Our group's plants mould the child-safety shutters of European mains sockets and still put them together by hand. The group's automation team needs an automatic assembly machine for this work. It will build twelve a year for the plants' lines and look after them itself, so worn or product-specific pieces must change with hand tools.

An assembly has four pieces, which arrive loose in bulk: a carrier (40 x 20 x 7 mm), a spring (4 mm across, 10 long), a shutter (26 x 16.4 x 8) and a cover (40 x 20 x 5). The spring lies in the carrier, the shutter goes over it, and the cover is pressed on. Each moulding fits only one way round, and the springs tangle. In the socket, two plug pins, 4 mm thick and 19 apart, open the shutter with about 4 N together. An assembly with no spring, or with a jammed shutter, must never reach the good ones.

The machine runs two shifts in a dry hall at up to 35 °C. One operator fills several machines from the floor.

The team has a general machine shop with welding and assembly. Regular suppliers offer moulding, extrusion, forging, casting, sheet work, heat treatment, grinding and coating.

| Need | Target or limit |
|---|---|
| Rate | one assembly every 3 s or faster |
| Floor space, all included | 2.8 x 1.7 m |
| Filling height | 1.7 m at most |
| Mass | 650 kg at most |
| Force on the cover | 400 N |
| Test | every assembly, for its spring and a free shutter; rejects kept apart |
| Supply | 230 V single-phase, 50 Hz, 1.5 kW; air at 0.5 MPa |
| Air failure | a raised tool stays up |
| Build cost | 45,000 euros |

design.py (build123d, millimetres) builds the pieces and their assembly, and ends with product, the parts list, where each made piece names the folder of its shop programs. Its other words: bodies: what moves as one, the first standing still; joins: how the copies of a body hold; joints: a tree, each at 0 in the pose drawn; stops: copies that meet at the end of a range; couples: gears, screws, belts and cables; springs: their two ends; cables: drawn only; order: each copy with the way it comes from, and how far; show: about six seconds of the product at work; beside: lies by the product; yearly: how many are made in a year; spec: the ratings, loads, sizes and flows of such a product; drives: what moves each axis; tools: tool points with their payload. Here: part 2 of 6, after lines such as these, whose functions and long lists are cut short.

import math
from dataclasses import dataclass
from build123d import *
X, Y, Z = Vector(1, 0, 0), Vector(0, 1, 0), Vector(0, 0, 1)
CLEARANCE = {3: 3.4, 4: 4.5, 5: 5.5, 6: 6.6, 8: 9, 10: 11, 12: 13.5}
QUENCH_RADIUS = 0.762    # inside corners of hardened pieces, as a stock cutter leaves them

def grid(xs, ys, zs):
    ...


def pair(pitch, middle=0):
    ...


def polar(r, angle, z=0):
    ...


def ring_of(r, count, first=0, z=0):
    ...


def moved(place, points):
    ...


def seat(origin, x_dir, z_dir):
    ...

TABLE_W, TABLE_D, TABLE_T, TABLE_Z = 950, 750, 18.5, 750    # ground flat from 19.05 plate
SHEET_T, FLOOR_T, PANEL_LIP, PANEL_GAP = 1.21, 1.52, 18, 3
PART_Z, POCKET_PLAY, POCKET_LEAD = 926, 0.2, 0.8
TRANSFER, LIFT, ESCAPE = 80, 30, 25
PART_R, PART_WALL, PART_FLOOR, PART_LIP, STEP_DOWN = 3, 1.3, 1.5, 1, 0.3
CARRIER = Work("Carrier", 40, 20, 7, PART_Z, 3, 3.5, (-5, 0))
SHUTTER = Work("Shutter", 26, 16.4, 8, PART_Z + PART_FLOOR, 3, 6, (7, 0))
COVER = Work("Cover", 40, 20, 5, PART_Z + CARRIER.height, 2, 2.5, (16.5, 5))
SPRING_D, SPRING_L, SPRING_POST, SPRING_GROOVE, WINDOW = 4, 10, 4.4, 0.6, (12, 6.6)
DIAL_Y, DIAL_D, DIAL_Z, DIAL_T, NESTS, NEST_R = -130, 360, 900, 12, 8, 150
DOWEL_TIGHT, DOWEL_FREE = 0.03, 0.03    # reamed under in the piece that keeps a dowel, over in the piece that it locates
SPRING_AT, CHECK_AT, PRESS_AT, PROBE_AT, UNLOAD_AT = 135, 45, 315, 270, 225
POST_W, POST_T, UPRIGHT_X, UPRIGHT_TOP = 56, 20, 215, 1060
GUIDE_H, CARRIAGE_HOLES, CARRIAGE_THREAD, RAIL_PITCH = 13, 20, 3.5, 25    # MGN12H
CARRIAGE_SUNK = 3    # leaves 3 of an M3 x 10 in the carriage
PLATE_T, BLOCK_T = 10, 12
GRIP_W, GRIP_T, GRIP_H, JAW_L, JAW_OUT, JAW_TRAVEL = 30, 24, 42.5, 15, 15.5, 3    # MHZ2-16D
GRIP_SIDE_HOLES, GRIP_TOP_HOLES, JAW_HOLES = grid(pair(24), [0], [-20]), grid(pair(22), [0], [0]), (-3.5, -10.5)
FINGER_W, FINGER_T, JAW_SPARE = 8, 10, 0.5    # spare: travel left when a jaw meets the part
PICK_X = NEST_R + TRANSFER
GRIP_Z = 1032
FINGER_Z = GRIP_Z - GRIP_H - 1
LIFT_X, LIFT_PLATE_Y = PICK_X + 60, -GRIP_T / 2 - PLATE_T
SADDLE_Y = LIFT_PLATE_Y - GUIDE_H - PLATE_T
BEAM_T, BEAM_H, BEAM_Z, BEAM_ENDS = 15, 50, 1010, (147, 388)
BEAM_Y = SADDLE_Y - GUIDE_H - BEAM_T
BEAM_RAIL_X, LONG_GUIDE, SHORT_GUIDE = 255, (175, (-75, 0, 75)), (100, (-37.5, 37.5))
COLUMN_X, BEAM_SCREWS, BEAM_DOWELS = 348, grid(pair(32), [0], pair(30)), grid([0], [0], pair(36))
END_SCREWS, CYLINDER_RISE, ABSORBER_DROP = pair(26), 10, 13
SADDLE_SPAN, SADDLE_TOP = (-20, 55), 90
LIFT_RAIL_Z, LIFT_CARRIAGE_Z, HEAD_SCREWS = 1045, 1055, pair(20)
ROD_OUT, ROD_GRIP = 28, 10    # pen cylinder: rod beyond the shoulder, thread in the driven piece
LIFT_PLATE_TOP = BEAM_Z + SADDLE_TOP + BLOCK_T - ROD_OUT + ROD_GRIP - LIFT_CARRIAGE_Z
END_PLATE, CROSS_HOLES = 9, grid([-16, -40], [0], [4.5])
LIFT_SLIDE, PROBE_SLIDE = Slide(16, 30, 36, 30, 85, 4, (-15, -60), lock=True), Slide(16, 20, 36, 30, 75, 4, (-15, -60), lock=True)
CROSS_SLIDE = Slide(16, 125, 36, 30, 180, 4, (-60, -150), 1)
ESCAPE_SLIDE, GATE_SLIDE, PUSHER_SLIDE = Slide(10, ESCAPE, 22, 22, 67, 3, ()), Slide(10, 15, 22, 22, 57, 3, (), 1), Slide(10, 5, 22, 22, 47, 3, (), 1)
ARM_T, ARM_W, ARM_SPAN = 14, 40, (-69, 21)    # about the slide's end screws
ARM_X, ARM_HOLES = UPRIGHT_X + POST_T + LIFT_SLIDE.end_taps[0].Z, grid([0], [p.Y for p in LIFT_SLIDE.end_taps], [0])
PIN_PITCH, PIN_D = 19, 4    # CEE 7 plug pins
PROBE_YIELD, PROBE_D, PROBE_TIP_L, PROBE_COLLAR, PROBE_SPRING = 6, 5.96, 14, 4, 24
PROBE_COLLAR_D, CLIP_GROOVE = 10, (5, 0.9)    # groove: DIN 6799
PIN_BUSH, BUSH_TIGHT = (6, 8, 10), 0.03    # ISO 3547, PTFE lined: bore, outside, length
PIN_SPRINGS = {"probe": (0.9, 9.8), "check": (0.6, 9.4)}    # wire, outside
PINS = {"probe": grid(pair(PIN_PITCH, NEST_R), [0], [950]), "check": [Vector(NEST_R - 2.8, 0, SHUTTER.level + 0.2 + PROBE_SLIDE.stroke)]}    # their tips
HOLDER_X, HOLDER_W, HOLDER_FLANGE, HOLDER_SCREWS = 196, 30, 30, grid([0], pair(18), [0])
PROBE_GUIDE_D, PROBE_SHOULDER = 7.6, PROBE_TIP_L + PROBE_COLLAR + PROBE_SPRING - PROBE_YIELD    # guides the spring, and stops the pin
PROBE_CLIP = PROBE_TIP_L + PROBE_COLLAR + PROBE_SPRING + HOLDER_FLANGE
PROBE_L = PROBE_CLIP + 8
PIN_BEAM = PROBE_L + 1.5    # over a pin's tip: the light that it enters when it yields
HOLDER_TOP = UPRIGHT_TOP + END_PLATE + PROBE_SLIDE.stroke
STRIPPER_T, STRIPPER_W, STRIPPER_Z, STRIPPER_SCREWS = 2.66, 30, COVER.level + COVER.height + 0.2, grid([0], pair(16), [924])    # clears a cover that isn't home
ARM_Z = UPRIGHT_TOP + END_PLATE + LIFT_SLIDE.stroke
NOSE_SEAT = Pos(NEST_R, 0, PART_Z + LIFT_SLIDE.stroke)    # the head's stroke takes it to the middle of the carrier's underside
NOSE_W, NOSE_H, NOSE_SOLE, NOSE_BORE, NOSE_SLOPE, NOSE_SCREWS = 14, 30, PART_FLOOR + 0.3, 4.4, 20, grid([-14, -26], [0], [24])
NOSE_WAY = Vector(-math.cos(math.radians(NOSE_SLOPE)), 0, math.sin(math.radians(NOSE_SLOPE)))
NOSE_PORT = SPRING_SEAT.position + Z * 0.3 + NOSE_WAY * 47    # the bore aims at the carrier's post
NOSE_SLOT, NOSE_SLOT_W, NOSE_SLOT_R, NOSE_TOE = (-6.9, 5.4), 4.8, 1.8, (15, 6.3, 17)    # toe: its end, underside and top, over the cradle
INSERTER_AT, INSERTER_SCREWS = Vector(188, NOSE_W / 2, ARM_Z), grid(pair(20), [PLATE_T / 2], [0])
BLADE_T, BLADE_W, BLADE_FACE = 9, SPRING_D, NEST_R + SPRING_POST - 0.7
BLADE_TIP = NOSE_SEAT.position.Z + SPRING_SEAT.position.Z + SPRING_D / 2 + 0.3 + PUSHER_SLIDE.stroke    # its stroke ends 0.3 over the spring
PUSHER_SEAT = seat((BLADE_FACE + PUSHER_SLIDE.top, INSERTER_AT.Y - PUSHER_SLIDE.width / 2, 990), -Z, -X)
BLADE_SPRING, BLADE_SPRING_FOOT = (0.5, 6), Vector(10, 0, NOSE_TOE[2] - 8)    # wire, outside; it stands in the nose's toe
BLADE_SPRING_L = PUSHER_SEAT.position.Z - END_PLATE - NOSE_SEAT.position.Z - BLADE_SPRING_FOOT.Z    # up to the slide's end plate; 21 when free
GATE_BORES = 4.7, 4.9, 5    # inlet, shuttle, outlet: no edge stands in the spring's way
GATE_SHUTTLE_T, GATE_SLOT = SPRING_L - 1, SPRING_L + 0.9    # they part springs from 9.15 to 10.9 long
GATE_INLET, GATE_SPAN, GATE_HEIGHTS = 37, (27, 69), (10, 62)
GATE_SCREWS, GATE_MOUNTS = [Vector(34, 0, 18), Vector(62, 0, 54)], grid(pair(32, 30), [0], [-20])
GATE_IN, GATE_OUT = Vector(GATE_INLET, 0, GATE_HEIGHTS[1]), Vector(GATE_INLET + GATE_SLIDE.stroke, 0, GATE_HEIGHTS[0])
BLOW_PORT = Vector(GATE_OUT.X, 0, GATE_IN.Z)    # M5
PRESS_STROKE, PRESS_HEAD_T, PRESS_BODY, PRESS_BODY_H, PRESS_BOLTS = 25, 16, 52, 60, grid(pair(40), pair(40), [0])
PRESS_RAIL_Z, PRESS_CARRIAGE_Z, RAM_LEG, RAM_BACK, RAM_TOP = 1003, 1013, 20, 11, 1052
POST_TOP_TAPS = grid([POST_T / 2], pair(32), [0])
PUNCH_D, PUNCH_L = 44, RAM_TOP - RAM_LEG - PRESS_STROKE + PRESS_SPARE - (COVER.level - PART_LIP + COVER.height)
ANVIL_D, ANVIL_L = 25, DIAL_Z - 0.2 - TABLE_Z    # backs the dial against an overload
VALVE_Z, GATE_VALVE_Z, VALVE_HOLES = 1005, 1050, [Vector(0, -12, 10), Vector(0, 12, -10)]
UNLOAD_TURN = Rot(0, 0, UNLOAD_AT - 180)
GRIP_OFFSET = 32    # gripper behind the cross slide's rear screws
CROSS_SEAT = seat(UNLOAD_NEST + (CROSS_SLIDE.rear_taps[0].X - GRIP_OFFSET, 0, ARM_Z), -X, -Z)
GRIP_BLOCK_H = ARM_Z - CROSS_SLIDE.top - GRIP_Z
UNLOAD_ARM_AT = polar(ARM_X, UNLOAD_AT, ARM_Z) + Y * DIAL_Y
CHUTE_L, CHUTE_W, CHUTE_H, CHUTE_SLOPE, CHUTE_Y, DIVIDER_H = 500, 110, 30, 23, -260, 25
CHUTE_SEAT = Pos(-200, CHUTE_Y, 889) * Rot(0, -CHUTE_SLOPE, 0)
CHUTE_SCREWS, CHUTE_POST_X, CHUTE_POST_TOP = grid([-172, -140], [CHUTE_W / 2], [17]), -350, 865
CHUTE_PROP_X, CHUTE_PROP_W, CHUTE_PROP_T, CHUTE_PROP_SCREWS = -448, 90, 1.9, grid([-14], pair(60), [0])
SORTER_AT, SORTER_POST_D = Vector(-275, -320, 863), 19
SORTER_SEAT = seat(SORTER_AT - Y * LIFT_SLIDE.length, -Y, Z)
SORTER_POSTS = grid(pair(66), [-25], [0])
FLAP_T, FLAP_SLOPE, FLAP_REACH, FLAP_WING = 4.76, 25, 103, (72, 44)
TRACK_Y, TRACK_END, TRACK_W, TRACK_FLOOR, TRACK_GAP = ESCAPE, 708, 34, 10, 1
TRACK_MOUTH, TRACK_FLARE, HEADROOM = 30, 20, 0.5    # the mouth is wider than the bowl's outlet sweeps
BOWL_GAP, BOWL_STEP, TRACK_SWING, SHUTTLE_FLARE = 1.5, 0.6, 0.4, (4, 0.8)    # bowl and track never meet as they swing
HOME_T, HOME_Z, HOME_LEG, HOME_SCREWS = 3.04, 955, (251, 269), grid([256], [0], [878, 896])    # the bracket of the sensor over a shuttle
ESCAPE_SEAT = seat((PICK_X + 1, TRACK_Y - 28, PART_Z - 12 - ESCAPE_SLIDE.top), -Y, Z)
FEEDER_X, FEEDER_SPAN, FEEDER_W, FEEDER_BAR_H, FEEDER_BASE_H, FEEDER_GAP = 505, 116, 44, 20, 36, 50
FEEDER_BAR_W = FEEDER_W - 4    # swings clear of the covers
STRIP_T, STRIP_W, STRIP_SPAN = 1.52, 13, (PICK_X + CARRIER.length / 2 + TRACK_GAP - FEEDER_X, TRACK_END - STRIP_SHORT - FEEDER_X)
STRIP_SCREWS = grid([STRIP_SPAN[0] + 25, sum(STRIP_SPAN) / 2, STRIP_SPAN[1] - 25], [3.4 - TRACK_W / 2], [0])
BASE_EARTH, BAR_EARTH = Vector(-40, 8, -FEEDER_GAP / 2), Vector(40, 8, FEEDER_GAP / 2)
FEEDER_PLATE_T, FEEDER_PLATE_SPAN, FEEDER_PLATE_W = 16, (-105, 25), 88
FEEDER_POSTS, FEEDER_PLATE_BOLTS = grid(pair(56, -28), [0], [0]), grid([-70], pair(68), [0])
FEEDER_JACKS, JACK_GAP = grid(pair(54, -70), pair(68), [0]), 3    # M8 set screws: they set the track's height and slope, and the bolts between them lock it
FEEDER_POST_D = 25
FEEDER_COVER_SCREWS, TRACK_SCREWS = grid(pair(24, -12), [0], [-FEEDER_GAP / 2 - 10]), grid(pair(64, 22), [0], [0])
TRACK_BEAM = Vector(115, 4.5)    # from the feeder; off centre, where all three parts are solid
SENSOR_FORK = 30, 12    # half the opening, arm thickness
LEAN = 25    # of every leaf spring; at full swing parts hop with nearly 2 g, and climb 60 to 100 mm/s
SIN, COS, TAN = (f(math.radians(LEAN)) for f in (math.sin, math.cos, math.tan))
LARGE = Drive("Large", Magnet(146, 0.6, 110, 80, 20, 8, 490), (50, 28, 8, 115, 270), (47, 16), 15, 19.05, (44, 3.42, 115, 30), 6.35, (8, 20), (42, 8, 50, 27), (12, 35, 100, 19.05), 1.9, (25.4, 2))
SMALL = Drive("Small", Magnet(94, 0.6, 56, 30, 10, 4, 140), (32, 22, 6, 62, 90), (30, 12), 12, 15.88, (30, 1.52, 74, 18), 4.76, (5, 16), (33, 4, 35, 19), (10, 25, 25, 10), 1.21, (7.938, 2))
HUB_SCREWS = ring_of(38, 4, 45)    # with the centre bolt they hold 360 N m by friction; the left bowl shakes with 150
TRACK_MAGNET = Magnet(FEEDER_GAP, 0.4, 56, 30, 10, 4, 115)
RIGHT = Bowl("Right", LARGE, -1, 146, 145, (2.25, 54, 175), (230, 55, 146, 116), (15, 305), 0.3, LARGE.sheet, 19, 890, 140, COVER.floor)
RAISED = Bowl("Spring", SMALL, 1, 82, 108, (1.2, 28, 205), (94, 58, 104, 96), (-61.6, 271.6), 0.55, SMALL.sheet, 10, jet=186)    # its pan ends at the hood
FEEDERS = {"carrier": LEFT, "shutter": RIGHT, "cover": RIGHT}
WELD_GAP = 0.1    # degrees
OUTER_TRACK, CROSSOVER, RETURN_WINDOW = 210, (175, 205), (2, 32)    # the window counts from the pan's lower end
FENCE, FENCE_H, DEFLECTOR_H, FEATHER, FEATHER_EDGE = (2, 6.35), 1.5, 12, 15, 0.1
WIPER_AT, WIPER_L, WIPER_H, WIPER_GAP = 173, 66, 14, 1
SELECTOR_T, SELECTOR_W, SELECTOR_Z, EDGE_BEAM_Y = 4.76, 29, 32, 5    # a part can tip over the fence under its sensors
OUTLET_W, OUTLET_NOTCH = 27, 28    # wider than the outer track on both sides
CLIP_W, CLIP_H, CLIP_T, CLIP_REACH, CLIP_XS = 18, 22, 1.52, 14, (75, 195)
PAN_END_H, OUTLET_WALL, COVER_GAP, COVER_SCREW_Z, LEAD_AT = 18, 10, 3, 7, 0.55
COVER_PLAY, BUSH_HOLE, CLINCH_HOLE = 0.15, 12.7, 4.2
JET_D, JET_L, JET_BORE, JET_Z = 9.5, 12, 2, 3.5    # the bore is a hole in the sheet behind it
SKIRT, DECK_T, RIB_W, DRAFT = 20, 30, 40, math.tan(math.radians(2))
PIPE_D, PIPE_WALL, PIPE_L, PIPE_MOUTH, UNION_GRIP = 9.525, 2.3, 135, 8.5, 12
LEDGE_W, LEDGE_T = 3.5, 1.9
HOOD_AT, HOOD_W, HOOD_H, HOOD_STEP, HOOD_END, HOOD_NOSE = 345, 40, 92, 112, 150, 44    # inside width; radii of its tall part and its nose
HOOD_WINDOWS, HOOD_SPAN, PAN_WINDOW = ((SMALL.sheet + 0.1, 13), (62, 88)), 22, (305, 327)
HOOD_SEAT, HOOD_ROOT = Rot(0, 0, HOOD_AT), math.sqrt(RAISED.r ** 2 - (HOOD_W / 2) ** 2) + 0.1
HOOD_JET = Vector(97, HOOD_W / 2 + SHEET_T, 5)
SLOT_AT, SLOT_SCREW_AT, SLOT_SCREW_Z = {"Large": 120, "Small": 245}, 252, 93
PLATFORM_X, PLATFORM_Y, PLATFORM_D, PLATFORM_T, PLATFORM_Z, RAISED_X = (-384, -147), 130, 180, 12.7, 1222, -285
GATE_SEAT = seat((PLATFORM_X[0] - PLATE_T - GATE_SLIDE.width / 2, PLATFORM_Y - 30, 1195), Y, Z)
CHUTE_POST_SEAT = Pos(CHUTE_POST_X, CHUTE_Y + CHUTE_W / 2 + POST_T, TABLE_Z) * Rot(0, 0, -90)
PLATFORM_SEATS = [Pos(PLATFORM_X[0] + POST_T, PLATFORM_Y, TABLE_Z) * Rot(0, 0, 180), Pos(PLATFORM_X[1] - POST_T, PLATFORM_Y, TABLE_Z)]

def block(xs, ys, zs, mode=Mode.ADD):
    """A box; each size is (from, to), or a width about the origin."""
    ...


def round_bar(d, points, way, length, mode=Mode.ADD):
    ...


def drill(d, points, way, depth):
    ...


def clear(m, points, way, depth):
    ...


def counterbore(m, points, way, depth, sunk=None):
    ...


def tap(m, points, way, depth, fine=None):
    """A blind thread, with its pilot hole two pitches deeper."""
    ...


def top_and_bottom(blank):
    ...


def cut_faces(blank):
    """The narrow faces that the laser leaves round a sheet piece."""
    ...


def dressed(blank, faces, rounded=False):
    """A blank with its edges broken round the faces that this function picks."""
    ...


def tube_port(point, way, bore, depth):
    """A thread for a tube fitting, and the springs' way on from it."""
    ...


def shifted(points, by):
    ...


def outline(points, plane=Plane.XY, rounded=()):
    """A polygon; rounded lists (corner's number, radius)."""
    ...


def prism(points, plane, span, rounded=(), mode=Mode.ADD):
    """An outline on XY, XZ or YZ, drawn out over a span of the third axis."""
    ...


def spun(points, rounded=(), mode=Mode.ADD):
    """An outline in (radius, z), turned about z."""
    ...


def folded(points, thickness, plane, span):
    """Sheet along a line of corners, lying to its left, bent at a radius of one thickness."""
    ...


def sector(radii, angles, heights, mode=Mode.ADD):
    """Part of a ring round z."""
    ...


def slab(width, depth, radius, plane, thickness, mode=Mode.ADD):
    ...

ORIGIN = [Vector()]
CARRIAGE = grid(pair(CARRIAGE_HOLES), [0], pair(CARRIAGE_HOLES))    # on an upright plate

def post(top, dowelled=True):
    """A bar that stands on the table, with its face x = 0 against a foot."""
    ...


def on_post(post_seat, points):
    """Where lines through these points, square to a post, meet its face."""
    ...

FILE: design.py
def make_chute_post():
    with BuildPart() as part:
        post(CHUTE_POST_TOP, dowelled=False)
        tap(5, shifted(on_post(CHUTE_POST_SEAT, moved(CHUTE_SEAT, CHUTE_SCREWS)), X * POST_T), -X, 11)
    return part.part


def make_platform_post():
    top = PLATFORM_Z - PLATFORM_T
    with BuildPart() as part:
        post(top, dowelled=False)
        tap(6, shifted(POST_TOP_TAPS, Z * (top - TABLE_Z)), -Z, 15)
        drill(6, on_post(PLATFORM_SEATS[0], moved(GATE_SEAT, GATE_MOUNTS)), X, POST_T)
        tap(3, shifted(VALVE_HOLES, Vector(POST_T, 0, GATE_VALVE_Z - TABLE_Z)), -X, 10)
    return part.part


def make_platform():
    """Carries the spring feeder; the origin is under the bowl."""
    centre = Pos(RAISED_X, PLATFORM_Y, TABLE_Z).inverse()
    with BuildPart() as part:
        block(tuple(x - RAISED_X for x in PLATFORM_X), PLATFORM_D, (-PLATFORM_T, 0))
        clear(6, SMALL.feet + [p for s in PLATFORM_SEATS for p in moved(centre * s, POST_TOP_TAPS)], -Z, PLATFORM_T)
    return part.part


# ================================================================ loading heads

def make_beam():
    """Carries the transfer rail; the origin is on its back, level with the rail, over the dial's centre line."""
    with BuildPart() as part:
        block(BEAM_ENDS, (0, BEAM_T), BEAM_H)
        drill(6, shifted(BEAM_SCREWS, X * COLUMN_X), Y, BEAM_T)
        drill(6 + DOWEL_FREE, shifted(BEAM_DOWELS, X * COLUMN_X), Y, BEAM_T)
        tap(3, grid([BEAM_RAIL_X + x for x in LONG_GUIDE[1]], [BEAM_T], [0]), -Y, 8)
        for x, way in zip(BEAM_ENDS, (X, -X)):
            tap(5, grid([x], [BEAM_T / 2], END_SCREWS), way, 10.5)
    return part.part


DRIVE_LINE = SADDLE_Y + PLATE_T / 2 - BEAM_Y    # from the beam's back to the transfer cylinder


def beam_end(reach):
    block((0, BLOCK_T), (0, reach), BEAM_H)
    clear(5, grid([0], [BEAM_T / 2], END_SCREWS), X, BLOCK_T)
    drill(8, [(0, DRIVE_LINE, -ABSORBER_DROP)], X, BLOCK_T)    # M8 x 1


def make_cylinder_bracket():
    with BuildPart() as part:
        beam_end(DRIVE_LINE + 15)
        drill(10, [(0, DRIVE_LINE, CYLINDER_RISE)], X, BLOCK_T)    # M10 x 1
    return part.part


def make_stop_block():
    with BuildPart() as part:
        beam_end(DRIVE_LINE + 10)
    return part.part


def make_saddle():
    """The origin is on its back, at the middle of the transfer carriage."""
    left, right = SADDLE_SPAN
    with BuildPart() as part:
        prism([(left, -BEAM_H / 2), (right, -BEAM_H / 2), (right, BEAM_H / 2), (-left, BEAM_H / 2), (-left, SADDLE_TOP), (left, SADDLE_TOP)], Plane.XZ, (0, PLATE_T), [(3, 8)])
        counterbore(3, shifted(CARRIAGE, Y * PLATE_T), -Y, PLATE_T, CARRIAGE_SUNK)
        drill(3, grid([0], [0], [LIFT_RAIL_Z - BEAM_Z + z for z in SHORT_GUIDE[1]]), Y, PLATE_T)
        tap(5, [(right, PLATE_T / 2, CYLINDER_RISE)], -X, 10)
        tap(4, grid(HEAD_SCREWS, [PLATE_T / 2], [SADDLE_TOP]), -Z, 10)
    return part.part


def make_lift_head():
    reach = GUIDE_H + PLATE_T
    with BuildPart() as part:
        block(-2 * SADDLE_SPAN[0], (-PLATE_T / 2, reach + 12), (0, BLOCK_T))
        clear(4, grid(HEAD_SCREWS, [0], [0]), Z, BLOCK_T)
        drill(10, [Y * reach], Z, BLOCK_T)    # M10 x 1
    return part.part


def make_lift_plate():
    """The origin is on its back, at the middle of the lift carriage."""
    grip = Vector(PICK_X - LIFT_X, 0, GRIP_Z - LIFT_CARRIAGE_Z)
    tip, low = grip.X - 18, grip.Z - 32
    with BuildPart() as part:
        prism([(tip, low), (16, low), (16, LIFT_PLATE_TOP), (-16, LIFT_PLATE_TOP), (-16, grip.Z), (tip, grip.Z)], Plane.XZ, (0, PLATE_T), [(4, 6)])
        counterbore(3, shifted(CARRIAGE, Y * PLATE_T), -Y, PLATE_T, CARRIAGE_SUNK)
        drill(3, shifted(GRIP_SIDE_HOLES, grip), Y, PLATE_T)
        tap(5, [(0, PLATE_T / 2, LIFT_PLATE_TOP)], -Z, ROD_GRIP + 2)
    return part.part


def finger_length(work):
    return FINGER_Z - LIFT - work.level - work.tip


def finger(work):
    """Grips a part by its end, above the pocket; the origin is on the jaw's face."""
    relief, tip = work.length / 2 - JAW_SPARE + JAW_TRAVEL - JAW_OUT, -finger_length(work)
    step = [(relief, -JAW_L), (0, -JAW_L)] * bool(relief)
    with BuildPart() as part:
        prism([(0, 0), (FINGER_T, 0), (FINGER_T, tip), (relief, tip), *step], Plane.XZ, FINGER_W, [(4, QUENCH_RADIUS)] * bool(relief))
        clear(3, grid([0], [0], JAW_HOLES), X, FINGER_T)
    return part.part


SHUTTLE_SEAT = Pos(PICK_X, TRACK_Y, ESCAPE_SEAT.position.Z + ESCAPE_SLIDE.top)
SHUTTLE_SCREWS = moved(SHUTTLE_SEAT.inverse() * ESCAPE_SEAT, ESCAPE_SLIDE.front_taps + ESCAPE_SLIDE.rear_taps)


def shuttle_height(work):
    return work.level + work.pocket - SHUTTLE_SEAT.position.Z


def shuttle(work):
    """Takes one part from the track's end. The part stands 0.2 out of it, so its flank passes the next one and holds it back."""
    half, high, (run, flare) = work.length / 2, shuttle_height(work), SHUTTLE_FLARE
    side, face = work.width / 2 + POCKET_PLAY, half - 0.3
    wall = [(-half - POCKET_PLAY / 2, side), (face - run, side), (face + run, side + 2 * flare)]
    with BuildPart() as part:
        block((-half - 4, face), (-22, ESCAPE + 12), (0, high))
        with BuildPart(mode=Mode.SUBTRACT) as pocket:
            prism(wall + [(x, -y) for x, y in wall[::-1]], Plane.XY, (high - work.pocket, high), [(0, PART_R), (1, 10), (4, 10), (5, PART_R)])
            fillet(pocket.edges().group_by(Axis.Z)[0], QUENCH_RADIUS)
        clear(3, SHUTTLE_SCREWS, Z, high)
    return part.part


def home_beam(work):
    """Just inside the pocket's closed end."""
    return Vector(PICK_X + 0.5 - work.length / 2, TRACK_Y + (-4.5 if work is SHUTTER else 4.5), HOME_Z + HOME_T)


def make_home_bracket():
    """Holds the sensor that lets the shuttle move only when its part is right in; in the station's frame."""
    edge, low, tip = TRACK_Y + POST_W / 2, HOME_SCREWS[0].Z - 8, TRACK_Y - 11
    with BuildPart() as part:
        folded([(tip, HOME_Z), (edge, HOME_Z), (edge, low)], HOME_T, Plane.YZ, HOME_LEG)
        block((home_beam(CARRIER).X - 7, HOME_LEG[0]), (tip, TRACK_Y + 11), (HOME_Z, HOME_Z + HOME_T))
        clear(4, shifted(HOME_SCREWS, Y * edge), Y, HOME_T)
        drill(6, [home_beam(CARRIER), home_beam(SHUTTER)], -Z, HOME_T)
    return part.part


def make_carrier_finger():
    return finger(CARRIER)


def make_shutter_finger():
    return finger(SHUTTER)


def make_cover_finger():
    return finger(COVER)


def make_carrier_shuttle():
    return shuttle(CARRIER)


def make_shutter_shuttle():
    return shuttle(SHUTTER)


def make_cover_shuttle():
    return shuttle(COVER)


# ================================================================ probe, inserter, press, unloader

def arm(screws, span=ARM_SPAN):
    """Lies on a slide's end plate, and reaches in over the upright."""
    with BuildPart() as part:
        block(span, ARM_W + 4, (0, ARM_T))
        clear(4, ARM_HOLES, Z, ARM_T)
        clear(5, screws, Z, ARM_T)
    return part.part


def make_probe_arm():
    return arm(shifted(HOLDER_SCREWS, X * (HOLDER_X - ARM_X)))


def make_inserter_arm():
    return arm(shifted(INSERTER_SCREWS, INSERTER_AT - (ARM_X, 0, ARM_Z)), (ARM_SPAN[0] - 15, ARM_SPAN[1]))


def holder(pins):
    """The origin is the middle of its top."""
    tips = shifted(pins, Vector(-HOLDER_X, 0, -HOLDER_TOP))
    end, flange, web = NEST_R - 20 - HOLDER_X, tips[0].Z + PROBE_CLIP, BLOCK_T / 2
    with BuildPart() as part:
        prism([(end, flange - HOLDER_FLANGE), (web, flange - HOLDER_FLANGE), (web, 0), (-web, 0), (-web, flange), (end, flange)], Plane.XZ, HOLDER_W, [(4, 6)])
        tap(5, HOLDER_SCREWS, -Z, 13)
        drill(PIN_BUSH[1], shifted(tips, Z * PROBE_CLIP), -Z, HOLDER_FLANGE)
        drill(6, [(web, 0, tips[0].Z + PIN_BEAM)], -X, BLOCK_T)
    return part.part


def make_probe_holder():
    return holder(PINS["probe"])


def make_check_holder():
    return holder(PINS["check"])


def make_probe_pin():
    tip, shank, rim, collar = PIN_D / 2, PROBE_D / 2, PROBE_COLLAR_D / 2, PROBE_TIP_L + PROBE_COLLAR
    guide, root, clip = PROBE_GUIDE_D / 2, CLIP_GROOVE[0] / 2, (PROBE_CLIP, PROBE_CLIP + CLIP_GROOVE[1])
    with BuildPart() as part:
        spun([(0, 0), (tip - 0.6, 0), (tip, 0.6), (tip, PROBE_TIP_L), (rim, PROBE_TIP_L), (rim, collar), (guide, collar), (guide, PROBE_SHOULDER),
              (shank, PROBE_SHOULDER), (shank, PROBE_L), (0, PROBE_L)])
        spun([(root, clip[0]), (rim, clip[0]), (rim, clip[1]), (root, clip[1])], mode=Mode.SUBTRACT)
    return part.part


def pin_spring(name):
    wire, coil = PIN_SPRINGS[name]
    return sleeve(coil, coil - 2 * wire, PROBE_SPRING)


def make_probe_spring():
    return pin_spring("probe")


def make_check_spring():
    return pin_spring("check")


def make_stripper():
    """Keeps the assembly in its nest while the probe's pins draw out; in the station's frame."""
    face = UPRIGHT_X - STRIPPER_T
    with BuildPart() as part:
        folded([(NEST_R - CARRIER.length / 2, STRIPPER_Z), (face, STRIPPER_Z), (face, STRIPPER_SCREWS[0].Z - 8)], STRIPPER_T, Plane.XZ, STRIPPER_W)
        clear(5, shifted(STRIPPER_SCREWS, X * face), X, STRIPPER_T)
        drill(PIN_D + 1.5, PINS["probe"], -Z, PROBE_SLIDE.stroke)
    return part.part


def make_inserter_plate():
    """The origin is the middle of its top edge, on the tools' side."""
    home = Pos(INSERTER_AT).inverse()
    screws = moved(home * NOSE_SEAT, NOSE_SCREWS)
    tip, low, high = screws[1].X - 6, screws[1].Z - 6, screws[1].Z + 12
    with BuildPart() as part:
        prism([(tip, low), (18, low), (18, 0), (-18, 0), (-18, high), (tip, high)], Plane.XZ, (0, PLATE_T), [(4, 8)])
        tap(5, INSERTER_SCREWS, -Z, 13)
        drill(3, [Vector(p.X, 0, p.Z) for p in moved(home * PUSHER_SEAT, CROSS_HOLES) + screws], Y, PLATE_T)
    return part.part


def nose_body():
    """Its sole stands in the carrier, its heel passes over the rim and its toe over the cradle."""
    (toe, toe_low, toe_high), rim, across = NOSE_TOE, CARRIER.height + 0.4, NOSE_WAY.cross(-Y)
    upper, lower = NOSE_PORT + across * ((NOSE_H - NOSE_PORT.Z) / across.Z), NOSE_PORT - across * 9
    with BuildPart() as part:
        prism([(-13, NOSE_SOLE), (-3, NOSE_SOLE), (-0.5, toe_low), (toe, toe_low), (toe, toe_high), (-9, toe_high), (-9, NOSE_H), (upper.X, NOSE_H), (lower.X, lower.Z), (-26, rim), (-18, rim)],
              Plane.XZ, NOSE_W, [(2, 3), (5, 3), (10, 3)])
    return part.part


def make_spring_nose():
    """The spring slides down its bore to the carrier's post, and lies shut in its slot, under the blade, while the air goes on."""
    with BuildPart() as part:
        add(nose_body())
        slab(NOSE_SLOT[1] - NOSE_SLOT[0], NOSE_SLOT_W, NOSE_SLOT_R, Plane((sum(NOSE_SLOT) / 2, 0, 0)), NOSE_TOE[2] + 0.3, Mode.SUBTRACT)
        tube_port(NOSE_PORT, -NOSE_WAY, NOSE_BORE, 40)
        clear(3, shifted(NOSE_SCREWS, Y * -NOSE_W / 2), Y, NOSE_W)
        drill(BLADE_SPRING[1] + 0.5, [BLADE_SPRING_FOOT], Z, 9)
    return part.part


def make_blade_spring():
    """Keeps the blade up when the air goes; it has 8 working coils."""
    wire, coil = BLADE_SPRING
    return sleeve(coil, coil - 2 * wire, BLADE_SPRING_L)


def make_pusher_blade():
    """Lays the spring flat in its groove. The origin lies between its screws, on the slide's table."""
    screws = moved(PUSHER_SEAT, PUSHER_SLIDE.front_taps)
    half, middle, tip = PUSHER_SLIDE.width / 2 - 0.5, -PUSHER_SEAT.position.Y, BLADE_TIP - screws[0].Z
    left, right = pair(BLADE_W, middle)
    with BuildPart() as part:
        prism([(-half, 6), (-half, -8), (left, -20), (left, tip), (right, tip), (right, -20), (half, -8), (half, 6)], Plane.YZ, (-BLADE_T, 0), [(2, 6), (5, 6)])
        clear(3, [Y * p.Y for p in PUSHER_SLIDE.front_taps], -X, BLADE_T)
    return part.part


def make_gate_plate():
    """In the gate slide's frame."""
    face = -GATE_SLIDE.width / 2
    with BuildPart() as part:
        block((-GATE_SLIDE.length, GATE_SPAN[1]), (face - PLATE_T, face), (-32, GATE_HEIGHTS[1]))
        drill(3, shifted(CROSS_HOLES, Y * face), -Y, PLATE_T)
        drill(4, shifted(GATE_SCREWS, Y * face), -Y, PLATE_T)
        clear(6, shifted(GATE_MOUNTS, Y * face), -Y, PLATE_T)
    return part.part


def make_gate_block():
    """In the gate slide's frame: springs come in on top, and are blown out below, one stroke further on."""
    half, floor = GATE_SLIDE.width / 2, GATE_SLIDE.top - 0.15
    with BuildPart() as part:
        block(GATE_SPAN, 2 * half, GATE_HEIGHTS)
        block(GATE_SPAN, (-6.5, half), (floor, floor + GATE_SLOT), Mode.SUBTRACT)
        tube_port(GATE_IN, -Z, GATE_BORES[0], 24)
        tube_port(GATE_OUT, Z, GATE_BORES[2], 24)
        drill(4.2, [BLOW_PORT], -Z, 24)
        drill(5, [BLOW_PORT], -Z, 6)
        clear(4, shifted(GATE_SCREWS, Y * half), -Y, 2 * half)
    return part.part


def make_gate_shuttle():
    half = GATE_SLIDE.width / 2 - 0.5
    with BuildPart() as part:
        prism([(-20, -half), (-2, -half), (4, -6), (GATE_INLET + 8, -6), (GATE_INLET + 8, 6), (4, 6), (-2, half), (-20, half)], Plane.XY, (0, GATE_SHUTTLE_T), [(2, 6), (5, 6)])
        drill(GATE_BORES[1], [X * GATE_INLET], Z, GATE_SHUTTLE_T)
        clear(3, shifted(GATE_SLIDE.front_taps, Z * -GATE_SLIDE.top), Z, GATE_SHUTTLE_T)
    return part.part


def make_press_head():
    """The origin is under the cylinder."""
    reach = UPRIGHT_X - NEST_R
    with BuildPart() as part:
        block((-PRESS_BODY / 2 - 3, reach + POST_T), POST_W, (0, PRESS_HEAD_T))
        drill(14, ORIGIN, Z, PRESS_HEAD_T)
        drill(5, PRESS_BOLTS, Z, PRESS_HEAD_T)
        counterbore(6, shifted(POST_TOP_TAPS, Vector(reach, 0, PRESS_HEAD_T)), -Z, PRESS_HEAD_T, 8)
    return part.part


def make_ram():
    """The origin is on its back, at the middle of the carriage."""
    axis, top = NEST_R - UPRIGHT_X + GUIDE_H, RAM_TOP - PRESS_CARRIAGE_Z
    with BuildPart() as part:
        prism([(0, -16), (0, top), (axis - 13, top), (axis - 13, top - RAM_LEG), (-RAM_BACK, top - RAM_LEG), (-RAM_BACK, -16)], Plane.XZ, 30, [(4, 6)])
        clear(3, grid([0], pair(CARRIAGE_HOLES), pair(CARRIAGE_HOLES)), -X, RAM_BACK)
        drill(8, [(axis, 0, top)], -Z, RAM_LEG)
    return part.part


def pillar(d, length, top=0, bottom=0):
    """A turned post, tapped at its ends."""
    r = d / 2
    with BuildPart() as part:
        spun([(0, 0), (r - 0.5, 0), (r, 0.5), (r, length - 0.5), (r - 0.5, length), (0, length)])
        for m, z, way in ((top, length, -Z), (bottom, 0, Z)):
            if m:
                tap(m, [Z * z], way, 2 * m)
    return part.part


def make_punch():
    return pillar(PUNCH_D, PUNCH_L, top=8)


def make_anvil():
    return pillar(ANVIL_D, ANVIL_L, bottom=8)


def make_unload_arm():
    """In line with the machine; the origin is between the lift slide's end screws."""
    hung = moved(Pos(UNLOAD_ARM_AT).inverse() * CROSS_SEAT, CROSS_SLIDE.underside)
    left, right, back = hung[0].X - 16, hung[1].X + 16, hung[0].Y + CROSS_SLIDE.width / 2
    with BuildPart() as part:
        prism([(left, back), (left, back - 36), (-22, -22), (22, -22), (right, back - 36), (right, back)], Plane.XY, (0, ARM_T))
        clear(4, hung + moved(Rot(0, 0, UNLOAD_AT), ARM_HOLES), Z, ARM_T)
    return part.part


GRIP_BLOCK_SCREWS = [Vector(-GRIP_OFFSET, p.Y) for p in CROSS_SLIDE.rear_taps]


def make_gripper_block():
    with BuildPart() as part:
        block((-GRIP_OFFSET - 10, 18), CROSS_SLIDE.width, (0, GRIP_BLOCK_H))
        counterbore(4, GRIP_BLOCK_SCREWS, Z, GRIP_BLOCK_H, 8)
        counterbore(4, shifted(moved(UNLOAD_TURN, GRIP_TOP_HOLES), Z * GRIP_BLOCK_H), -Z, GRIP_BLOCK_H, 8)
    return part.part


def chute_channel():
    with BuildPart() as part:
        folded([(-CHUTE_W / 2, CHUTE_H), (-CHUTE_W / 2, 0), (CHUTE_W / 2, 0), (CHUTE_W / 2, CHUTE_H)], SHEET_T, Plane.YZ, (-CHUTE_L, 0))
        clear(5, CHUTE_SCREWS, -Y, SHEET_T)
    return part.part


def make_chute():
    return dressed(chute_channel(), cut_faces)


def divider_angle():
    with BuildPart() as part:
        folded([(0, DIVIDER_H), (0, 0), (14, 0)], SHEET_T, Plane.YZ, (-CHUTE_L, 0))
    return part.part


def make_chute_divider():
    return dressed(divider_angle(), cut_faces)


def make_chute_prop():
    """The chute rests on it at the table's edge."""
    slope = math.radians(CHUTE_SLOPE)
    high = CHUTE_SEAT.position.Z - TABLE_Z + (CHUTE_PROP_X - CHUTE_SEAT.position.X) * math.tan(slope) - CHUTE_PROP_T / math.cos(slope)
    tip = polar(16, CHUTE_SLOPE) + Y * high
    with BuildPart() as part:
        folded([(-24, 0), (0, 0), (0, high), (tip.X, tip.Y)], CHUTE_PROP_T, Plane.XZ, CHUTE_PROP_W)
        clear(5, CHUTE_PROP_SCREWS, Z, CHUTE_PROP_T)
    return part.part


def make_sorter_post():
    return pillar(SORTER_POST_D, SORTER_AT.Z - BLOCK_T - TABLE_Z, 6, 8)


def make_sorter_plate():
    """The origin is on its top, under the slide's rear end."""
    with BuildPart() as part:
        block(106, (-LIFT_SLIDE.length + 5, 0), (-BLOCK_T, 0))
        counterbore(6, SORTER_POSTS, -Z, BLOCK_T)
        counterbore(4, moved(Pos(SORTER_AT + Z * BLOCK_T).inverse() * SORTER_SEAT, LIFT_SLIDE.underside), Z, BLOCK_T, 5)
    return part.part


FLAP_SEAT = Pos(SORTER_AT + (0, -2, LIFT_SLIDE.top))
FLAP_SCREWS = moved(FLAP_SEAT.inverse() * SORTER_SEAT, LIFT_SLIDE.rear_taps)


def make_sorting_flap():
    """A sloping wing on an arm; the origin is on the bend."""
    half, tip = LIFT_SLIDE.width / 2, polar(FLAP_REACH, FLAP_SLOPE)
    with BuildPart() as part:
        folded([(-24, 0), (0, 0), (tip.X, tip.Y)], FLAP_T, Plane.YZ, 2 * half)
        with Locations(Rot(FLAP_SLOPE, 0, 0)):
            block((half - 1, FLAP_WING[0]), (FLAP_REACH - FLAP_WING[1], FLAP_REACH), (0, FLAP_T))
        clear(4, FLAP_SCREWS, Z, FLAP_T)
    return part.part


# ================================================================ tracks and linear feeders

def track(work):
    """The origin is on the channel's floor, over the feeder."""
    start, end = PICK_X + work.length / 2 + TRACK_GAP - FEEDER_X, TRACK_END - FEEDER_X
    half, wall = work.width / 2 + POCKET_PLAY, work.height + HEADROOM
    side = [(start, half), (end - TRACK_FLARE, half), (end, TRACK_MOUTH / 2)]
    with BuildPart() as part:
        block((start, end), TRACK_W, (-TRACK_FLOOR, wall))
        prism(side + [(x, -y) for x, y in side[::-1]], Plane.XY, (0, wall), mode=Mode.SUBTRACT)
        counterbore(4, TRACK_SCREWS, -Z, TRACK_FLOOR)
        tap(3, shifted(STRIP_SCREWS, Z * wall), -Z, 8)
        drill(2.5, [TRACK_BEAM], -Z, TRACK_FLOOR)
        tap(4, [(TRACK_BEAM.X, TRACK_W / 2, -TRACK_FLOOR / 2)], -Y, 7)
    return part.part


def make_carrier_track():
    return track(CARRIER)


def make_shutter_track():
    return track(SHUTTER)


def make_cover_track():
    return track(COVER)


def track_strip():
    with BuildPart() as part:
        block(STRIP_SPAN, (-TRACK_W / 2 - 1, STRIP_W - TRACK_W / 2), (0, STRIP_T))
        clear(3, STRIP_SCREWS, Z, STRIP_T)
    return part.part


def make_track_strip():
    return dressed(track_strip(), top_and_bottom)


def make_sensor_fork():
    """The origin is on the light beam, at the channel's floor."""
    (inner, arm_t), back = SENSOR_FORK, TRACK_W / 2 - TRACK_BEAM.Y
    outer = inner + arm_t
    with BuildPart() as part:
        prism([(-7, -outer), (back + 8, -outer), (back + 8, outer), (-7, outer), (-7, inner), (back, inner), (back, -inner), (-7, -inner)], Plane.YZ, BLOCK_T, [(5, 6), (6, 6)])
        drill(6, [Z * outer], -Z, 2 * outer)
        clear(4, [(0, back, -TRACK_FLOOR / 2)], Y, 8)
    return part.part


FEEDER_LEAVES = [Pos(x, 0, 0) * Rot(0, 0, 90) * Rot(LEAN, 0, 0) for x in pair(FEEDER_SPAN)]    # their y points to the dial


def feeder_block(low, high, width):
    """Lies between the two leaves; the origin is midway between them."""
    half, pitch = (FEEDER_SPAN - SMALL.leaf[1] / COS) / 2, SMALL.leaf[2]
    prism([(low * TAN - half, low), (low * TAN + half, low), (high * TAN + half, high), (high * TAN - half, high)], Plane.XZ, width)
    for leaf, side in zip(FEEDER_LEAVES, (-1, 1)):
        tap(SMALL.bolt[0], moved(leaf, grid(SMALL.bolt_xs, [side * SMALL.leaf[1] / 2], [math.copysign(pitch / 2, low)])), Plane(leaf).y_dir * side, 11.2)


def make_feeder_base():
    top = -FEEDER_GAP / 2
    with BuildPart() as part:
        feeder_block(top - FEEDER_BASE_H, top, FEEDER_W)
        tap(4, shifted(TRACK_MAGNET.bolts, Z * top), -Z, 9)
        tap(4, [BASE_EARTH], -Z, 8)
        tap(8, shifted(FEEDER_POSTS, Z * (top - FEEDER_BASE_H)), Z, 14)
        for side in (-1, 1):
            tap(4, shifted(FEEDER_COVER_SCREWS, Y * side * FEEDER_W / 2), Y * -side, 8)
    return part.part


def make_feeder_bar():
    low = FEEDER_GAP / 2
    with BuildPart() as part:
        feeder_block(low, low + FEEDER_BAR_H, FEEDER_BAR_W)
        tap(4, shifted(TRACK_MAGNET.armature_bolts, Z * low), Z, 10)
        tap(4, [BAR_EARTH], Z, 8)
        tap(4, shifted(TRACK_SCREWS, Z * (low + FEEDER_BAR_H)), -Z, 9)
    return part.part


def make_feeder_cover():
    low, high = -FEEDER_GAP / 2 - 18, FEEDER_GAP / 2 + 14
    with BuildPart() as part:
        prism([(-54, low), (40, low), (58, high), (-54, high)], Plane.XZ, (0, SHEET_T), [(k, 4) for k in range(4)])
        clear(4, FEEDER_COVER_SCREWS, Y, SHEET_T)
        drill(BUSH_HOLE, ORIGIN, Y, SHEET_T)
    return part.part


def make_feeder_plate():
    with BuildPart() as part:
        block(FEEDER_PLATE_SPAN, FEEDER_PLATE_W, (0, FEEDER_PLATE_T))
        counterbore(8, FEEDER_POSTS, Z, FEEDER_PLATE_T)
        clear(8, FEEDER_PLATE_BOLTS, Z, FEEDER_PLATE_T)
        drill(8, FEEDER_JACKS, Z, FEEDER_PLATE_T)
    return part.part


def sleeve(d, bore, length):
    with BuildPart() as part:
        spun([(bore / 2, 0), (d / 2, 0), (d / 2, length), (bore / 2, length)])
    return part.part

def make_carrier_feeder_post():
    return sleeve(FEEDER_POST_D, CLEARANCE[8], CARRIER.post)


def make_shutter_feeder_post():
    return sleeve(FEEDER_POST_D, CLEARANCE[8], SHUTTER.post)


def make_cover_feeder_post():
    return sleeve(FEEDER_POST_D, CLEARANCE[8], COVER.post)


# ================================================================ bowl feeders

def pack_screws(bowl, upper):
    """The spring blocks' screws on the base's deck, or under the top disc."""
    half = Rot(180 * upper, 0, 0) * bowl.drive.toe
    return [Vector(p.X, p.Y) for pack in bowl.packs for p in moved(pack * half, bowl.drive.block_screws)]


def cover_screws(bowl):
    return ring_of(1, 3, bowl.drive.foot[4] + 25 if bowl.drive is LARGE else SLOT_SCREW_AT)


def earth_spot(bowl):
    """On the deck, between two spring packs and near the lead."""
    return max(bowl.drive.feet, key=lead_way(bowl).dot).normalized() * 0.72 * bowl.r


def parting(drive):
    """The base is widest here."""
    return drive.flange[0] + drive.step - DECK_T if drive is LARGE else 0


def base_pockets(bowl):
    """Three pockets underneath, between the ribs that carry the feet."""
    deep, r = parting(bowl.drive), bowl.r + bowl.drive.flange[1] - SKIRT
    with BuildPart() as part:
        spun([(0, 0), (r, 0), (r - 2 * deep * DRAFT, deep), (0, deep)])
        for foot in bowl.drive.feet:
            ribs = Plane((0, 0, 0), Z.cross(foot), foot)
            extrude(outline([(-RIB_W / 2, 0), (RIB_W / 2, 0), (RIB_W / 2 + 2 * deep * DRAFT, deep), (-RIB_W / 2 - 2 * deep * DRAFT, deep)], ribs), r, dir=foot.normalized(), mode=Mode.SUBTRACT)
        fillet([e for e in part.edges() if e.center().Z > 1], 6)
    return part.part


def base_casting(bowl, stock=0):
    """The black base as it is cast, with so much stock on its deck and step."""
    drive, widest = bowl.drive, parting(bowl.drive)
    rim, step_r, high, top = bowl.r + drive.flange[1], bowl.r + COVER_GAP + stock, drive.flange[0] + stock, drive.flange[0] + drive.step + stock
    skirt = [(rim - widest * DRAFT, 0)] * bool(widest) + [(rim, widest), (rim - (high - widest) * DRAFT, high)]
    with BuildPart() as part:
        spun([(0, 0), *skirt, (step_r + (drive.step * DRAFT if stock else 0), high), (step_r, top), (0, top)], [(len(skirt) + 1, stock)] * bool(stock))
        if widest:
            add(base_pockets(bowl), mode=Mode.SUBTRACT)
    return part.part


def bowl_base(bowl):
    drive = bowl.drive
    top = Z * (drive.flange[0] + drive.step)
    with BuildPart() as part:
        add(base_casting(bowl))
        tap(drive.block[1], shifted(pack_screws(bowl, False), top), -Z, drive.block[2] - drive.block_h + 2)
        tap(drive.magnet.screw, shifted(drive.magnet.bolts, top), -Z, 2 * drive.magnet.screw + 1)
        tap(4, [earth_spot(bowl) + top], -Z, 8)
        tap(drive.foot[2], drive.feet, Z, 2 * drive.foot[2])
        for way in cover_screws(bowl):
            tap(4, [way * (bowl.r + COVER_GAP) + Z * (drive.flange[0] + COVER_SCREW_Z)], -way, 8.5)
    return part.part


def top_disc(bowl):
    drive = bowl.drive
    with BuildPart() as part:
        round_bar(2 * bowl.r, ORIGIN, Z, drive.disc)
        drill(drive.centre[0], ORIGIN, Z, drive.disc)
        drill(drive.block[1], pack_screws(bowl, True) + drive.magnet.armature_bolts, Z, drive.disc)
        tap(4, [earth_spot(bowl)], Z, 8)
        if drive is LARGE:
            drill(8, HUB_SCREWS, Z, drive.disc)
    return part.part


def cover_height(drive):
    return drive.step + drive.magnet.height + drive.disc - 10


def drive_cover(bowl):
    """Rolled round the drive, with a slot for the feeler gauge and a hole for the lead."""
    drive, inner = bowl.drive, bowl.r + COVER_GAP + COVER_PLAY
    height = cover_height(drive)
    slot, gap = SLOT_AT[drive.name], drive.step + drive.magnet.height - drive.magnet.armature
    with BuildPart() as part:
        sector((inner, inner + SHEET_T), (90.1, 449.9), (0, height))
        sector((inner - 1, inner + 3), pair(math.degrees(9 / inner), slot), (0.25 * height, gap + 3), Mode.SUBTRACT)
        for way in cover_screws(bowl):
            clear(4, [way * (inner - 1) + Z * COVER_SCREW_Z], way, 4)
        drill(BUSH_HOLE, [lead_way(bowl) * (inner - 2) + Z * LEAD_AT * height], lead_way(bowl), 5)
    return part.part


def lead_way(bowl):
    return polar(1, bowl.angle(-110) if bowl.drive is LARGE else 165)


def spring_block(drive):
    """The origin is the foot of its leaning face."""
    (width, thickness, pitch, _), length, high = drive.leaf, drive.block[0], drive.block_h
    z = drive.magnet.height / 2 - pitch / 2 * COS - thickness / 2 * SIN
    with BuildPart() as part:
        prism([(-length, 0), (0, 0), (-high * TAN, high), (-length, high)], Plane.YZ, width)
        clear(drive.block[1], drive.block_screws, Z, high)
        tap(drive.bolt[0], grid(drive.bolt_xs, [-z * TAN], [z]), Vector(0, -COS, -SIN), round(drive.bolt[1] - drive.clamp - thickness + 2))
    return part.part


def leaf_spring(drive):
    width, thickness, pitch, clamped = drive.leaf
    with BuildPart() as part:
        slab(width, pitch + clamped, 2, Plane.XZ.offset(-thickness / 2), thickness)
        clear(drive.bolt[0], grid(drive.bolt_xs, [-thickness / 2], pair(pitch)), Y, thickness)
    return part.part


def bowl_leaf(bowl):
    """A bowl's twist bends a leaning leaf on edge as well as flat. Two arcs from clamp to clamp narrow it, so that it gives that way too."""
    width, thickness, pitch, clamped = bowl.drive.leaf
    depth, reach = (width - bowl.waist) / 2, (pitch - clamped) / 2
    radius = (depth ** 2 + reach ** 2) / (2 * depth)
    with BuildPart() as part:
        add(leaf_spring(bowl.drive))
        drill(2 * radius, grid(pair(bowl.waist + 2 * radius), [-thickness / 2], [0]), Y, thickness)
    return part.part


def leaf_clamp(drive):
    with BuildPart() as part:
        slab(drive.leaf[0], drive.leaf[3], 2, Plane.XZ, -drive.clamp)
        clear(drive.bolt[0], grid(drive.bolt_xs, [0], [0]), Y, drive.clamp)
    return part.part


def floor_line(bowl):
    """The underside of a bowl's floor: flat on the hub, a cone that sheds parts outward, flat under the spiral."""
    drive = bowl.drive
    (_, _, hub_d, rise), edge = drive.centre, bowl.r - drive.sheet - 0.1
    return [(CLEARANCE[drive.centre[0]] / 2, rise), (hub_d / 2 + 5, rise), (edge - drive.shelf[0] - 5, 0), (edge, 0)]


def bowl_floor(bowl):
    line = floor_line(bowl)
    with BuildPart() as part:
        spun(line + [(r, z + bowl.plate) for r, z in line[::-1]])
        if bowl.drive is LARGE:
            clear(8, shifted(HUB_SCREWS, Z * line[0][1]), Z, bowl.plate)
    return part.part


def bowl_wall(bowl):
    r, t, sill = bowl.r, bowl.drive.sheet, bowl.pan[1] + bowl.plate
    through = (r - t - 1, r + 1)
    with BuildPart() as part:
        sector((r - t, r), (0.02, 359.98), (0, bowl.height))
        if bowl.drive is LARGE:
            sector(through, bowl.span(*CROSSOVER), (bowl.shelf_top - 6, bowl.height), Mode.SUBTRACT)
            sector(through, bowl.span(*(bowl.pan_span[0] + back for back in RETURN_WINDOW)), (sill, sill + PAN_END_H), Mode.SUBTRACT)
        else:
            sector(through, bowl.span(182, 142), pair(PIPE_D + 0.1, pipe_start(bowl).Z), Mode.SUBTRACT)
            for heights in HOOD_WINDOWS:    # springs run into the hood below, and are blown back above
                sector(through, pair(HOOD_SPAN, HOOD_AT), heights, Mode.SUBTRACT)
            sector(through, PAN_WINDOW, (sill, sill + SPRING_L + 2), Mode.SUBTRACT)
        out = polar(1, bowl.angle(bowl.jet))
        drill(JET_BORE, [out * through[0] + Z * jet_z(bowl)], out, t + 2)
    return part.part


def spiral_run(bowl):
    """The inner spiral's middle line: radius, angle and height of its low end, degrees, rise a turn (negative: left-handed)."""
    turns, pitch, end = bowl.spiral
    return bowl.shelf_r, bowl.angle(end + 360 * turns), bowl.shelf_top - turns * pitch - bowl.drive.shelf[1] / 2, 360 * turns, bowl.hand * pitch


def outer_run(bowl):
    """The outer track falls from the crossover to the outlet."""
    return bowl.outlet_r, bowl.angle(0), bowl.outlet_z - bowl.drive.shelf[1] / 2, OUTER_TRACK, -bowl.hand * bowl.fall * 360


def fence_run(bowl):
    """Keeps parts on the outer track; it is low enough for the jet to blow one over. It ends a weld's gap from the outlet."""
    radius, angle, z, degrees, pitch = outer_run(bowl)
    return radius + (bowl.drive.shelf[0] + FENCE[0]) / 2 + 0.1, angle + WELD_GAP * math.copysign(1, pitch), z + FENCE_H + (bowl.drive.shelf[1] - FENCE[1]) / 2, degrees, pitch


def run_seat(run):
    return Pos(0, 0, run[2]) * Rot(0, 0, run[1])


def wound(section, run):
    """Flat bar rolled to a helix; it rises from +x."""
    radius, _, _, degrees, pitch = run
    with BuildPart() as part:
        with BuildLine():
            path = Helix(abs(pitch), abs(pitch) * degrees / 360, radius, lefthand=pitch < 0)
        with BuildSketch(Plane(path @ 0, X, path % 0)):
            Rectangle(*section)
        sweep(is_frenet=True)
    return part.part


def spiral(bowl):
    """Its foot is ground to a feather edge, so that parts run up onto it from the floor."""
    run, (width, thickness) = spiral_run(bowl), bowl.drive.shelf
    edge, rise = FEATHER_EDGE - thickness / 2, math.tan(math.radians(FEATHER))
    with BuildPart() as part:
        add(wound(bowl.drive.shelf, run))
        prism([(-bowl.hand, edge - rise), (20 * bowl.hand, edge + 20 * rise), (-bowl.hand, edge + 20 * rise)], Plane.YZ, pair(width + 6, run[0]), mode=Mode.SUBTRACT)
    return part.part


def pan_floor(bowl):
    with BuildPart() as part:
        sector((bowl.r + 0.1, bowl.pan[0] - bowl.drive.sheet - 0.1), bowl.span(*bowl.pan_span), (0, bowl.plate))
        if bowl is RAISED:
            with Locations(HOOD_SEAT):
                block((0, HOOD_END), HOOD_W + 2 * SHEET_T + 0.2, (0, bowl.plate), Mode.SUBTRACT)
    return part.part


def pan_wall(bowl):
    """Catches the parts that the outer track sheds; its rim falls with the track."""
    r, floor, near, far = bowl.pan
    with BuildPart() as part:
        sector((r - bowl.drive.sheet, r), bowl.span(*bowl.pan_span), (0, near - floor + 5))
        split(bisect_by=Plane((0, 0, (near + far) / 2 - floor), z_dir=(bowl.hand * (far - near), 0, 2 * r)), keep=Keep.BOTTOM)
        if bowl is RIGHT:
            sector((r - 5, r + 5), bowl.span(0, 62), (32, near), Mode.SUBTRACT)
    return part.part


def pan_end_line(bowl, back):
    """From the bowl's wall out to the pan's: parts that run into it are led in to the return window."""
    top = bowl.pan[1] + bowl.plate
    return polar(bowl.r + 1.2, bowl.angle(back), top), polar(bowl.pan[0] - LARGE.sheet - 1, bowl.angle(back + bowl.skew), top)


def deflector_line(bowl):
    """Across the top of the spiral: it leads parts out through the notch."""
    low, high = CROSSOVER[1], CROSSOVER[0] + math.degrees(0.7 / bowl.r)
    return [polar(r, bowl.angle(back), bowl.shelf_top + 0.25 - (back - bowl.spiral[2]) * bowl.spiral[1] / 360) for r, back in ((bowl.shelf_r - LARGE.shelf[0] / 2, low), (bowl.r - 0.8, high))]


def strip_seat(start, end):
    run = (end - start).normalized()
    return seat(start, run, run.cross(Z.cross(run)))


def strip(line, height):
    with BuildPart() as part:
        block((0, round((line[1] - line[0]).length, 1)), LARGE.sheet, (0, height))
    return part.part


def wiper_seat(bowl, work):
    """From the wall out across the outer track: it sweeps whatever stands higher than one part into the pan."""
    inner, outer = bowl.r + 1, bowl.r + bowl.drive.shelf[0] + FENCE[0]
    span = math.degrees(math.acos((inner ** 2 + outer ** 2 - WIPER_L ** 2) / (2 * inner * outer)))
    return strip_seat(*(polar(r, bowl.angle(back), bowl.track_z(back) + work.height + WIPER_GAP) for r, back in ((inner, WIPER_AT), (outer, WIPER_AT - span))))


def make_wiper():
    return strip((Vector(), X * WIPER_L), WIPER_H)


def selector_beams(work):
    """Over a part that runs along the fence, as it passes the jet: one finds its front edge, and the other then reads its key."""
    bowl = FEEDERS[work.name.lower()]
    middle = math.sqrt((bowl.r + bowl.drive.shelf[0] + 0.2) ** 2 - (work.length / 2 - PART_R) ** 2) - work.width / 2
    return [Vector(middle + y, -bowl.hand * x, SELECTOR_T) for x, y in ((-work.length / 2, EDGE_BEAM_Y), work.key)]


def selector_seat(bowl):
    return Rot(0, 0, bowl.angle(bowl.jet)) * Pos(0, 0, bowl.track_z(bowl.jet) + SELECTOR_Z)


def selector(work):
    """A bridge over the outer track. The jet under it blows off each part that its two sensors don't find in the one right pose of four."""
    r = FEEDERS[work.name.lower()].r
    with BuildPart() as part:
        sector((r + 0.05, r + SELECTOR_W), pair(math.degrees(work.length + 12) / r), (0, SELECTOR_T))
        drill(6, selector_beams(work), -Z, SELECTOR_T)
    return part.part


def make_carrier_selector():
    return selector(CARRIER)


def make_shutter_selector():
    return selector(SHUTTER)


def make_cover_selector():
    return selector(COVER)


def outlet(bowl):
    """The channel from the outer track to the linear track; the origin is on its floor. Its inner side starts where the bowl's wall has curved away."""
    half = OUTLET_W / 2 + SHEET_T
    with BuildPart() as part:
        folded([(-half, OUTLET_WALL), (-half, -SHEET_T), (half, -SHEET_T), (half, OUTLET_WALL)], SHEET_T, Plane.YZ, (0, bowl.outlet_l))
        block((0, OUTLET_NOTCH), (bowl.hand * (half - 2 * SHEET_T - 0.5), bowl.hand * half), (-SHEET_T, OUTLET_WALL), Mode.SUBTRACT)
    return part.part


def make_outlet_clip():
    """Stands on the outlet's outer side; its foot keeps parts from riding up on each other."""
    with BuildPart() as part:
        folded([(-2 * CLIP_T, CLIP_H), (-2 * CLIP_T, 0), (CLIP_REACH, 0)], CLIP_T, Plane.YZ, CLIP_W)
    return part.part


def gusset(bowl):
    """Braces the outlet against the bowl's wall; drawn for parts that leave along +x."""
    side = -bowl.outlet_r + OUTLET_W / 2 + SHEET_T
    with BuildPart() as part:
        prism([(0.3 * bowl.r, side), (0.7 * bowl.outlet_l + 40, side), (0.7 * bowl.outlet_l + 40, side + 4), (0.3 * bowl.r, -0.68 * bowl.r)], Plane.XY, bowl.drive.sheet)
        Cylinder(bowl.r + 0.05, 10, mode=Mode.SUBTRACT)
    return part.part


def strut_tip(bowl):
    return Vector(bowl.hand * 0.75 * bowl.outlet_l, -bowl.outlet_r)


def strut(bowl):
    """Props the outlet from the foot of the bowl's wall; x points outward."""
    wall, tip, top = bowl.r + 0.05, strut_tip(bowl).length, bowl.outlet_z - SHEET_T
    with BuildPart() as part:
        prism([(wall, 10), (tip + 10, top - 5), (tip + 10, top), (tip - 14, top), (wall, 32)], Plane.XZ, LARGE.sheet)
    return part.part


def pipe_start(bowl):
    return Vector(-1, bowl.r - bowl.drive.sheet - 2.2, bowl.shelf_top + 2.2)    # in line with a spring that hugs the wall


def make_spring_pipe():
    outside, bore, mouth = PIPE_D / 2, PIPE_D / 2 - PIPE_WALL, PIPE_MOUTH / 2
    with BuildPart() as part:
        spun([(mouth, 0), (outside, 0), (outside, PIPE_L), (bore, PIPE_L), (bore, mouth - bore)])
    return part.part


def make_spring_ledge():
    """From the spiral's end to the pipe. Only a single spring that lies along the wall stays on it."""
    wall = RAISED.r - SMALL.sheet - 0.1
    with BuildPart() as part:
        sector((wall - LEDGE_W, wall), RAISED.span(RAISED.spiral[2] - 0.3, 179.5), (-LEDGE_T, 0))
    return part.part


def jet_z(bowl):
    """The selectors' jets blow level at a part's side, above the fence; the spring bowl's clears the pipe's mouth."""
    return bowl.track_z(bowl.jet) + JET_Z if bowl.drive is LARGE else pipe_start(bowl).Z


def jet_seat(bowl):
    """On the back of the wall; z points away from it, and x to the hose."""
    out, level = polar(1, bowl.angle(bowl.jet)), Z * jet_z(bowl)
    if bowl.drive is SMALL:
        return seat(out * bowl.r + level, -Z, out)
    return seat(out * math.sqrt((bowl.r - bowl.drive.sheet) ** 2 - (JET_D / 2) ** 2) + level, Z, -out)


HOOD_JET_SEAT = HOOD_SEAT * seat(HOOD_JET, Z, Y)
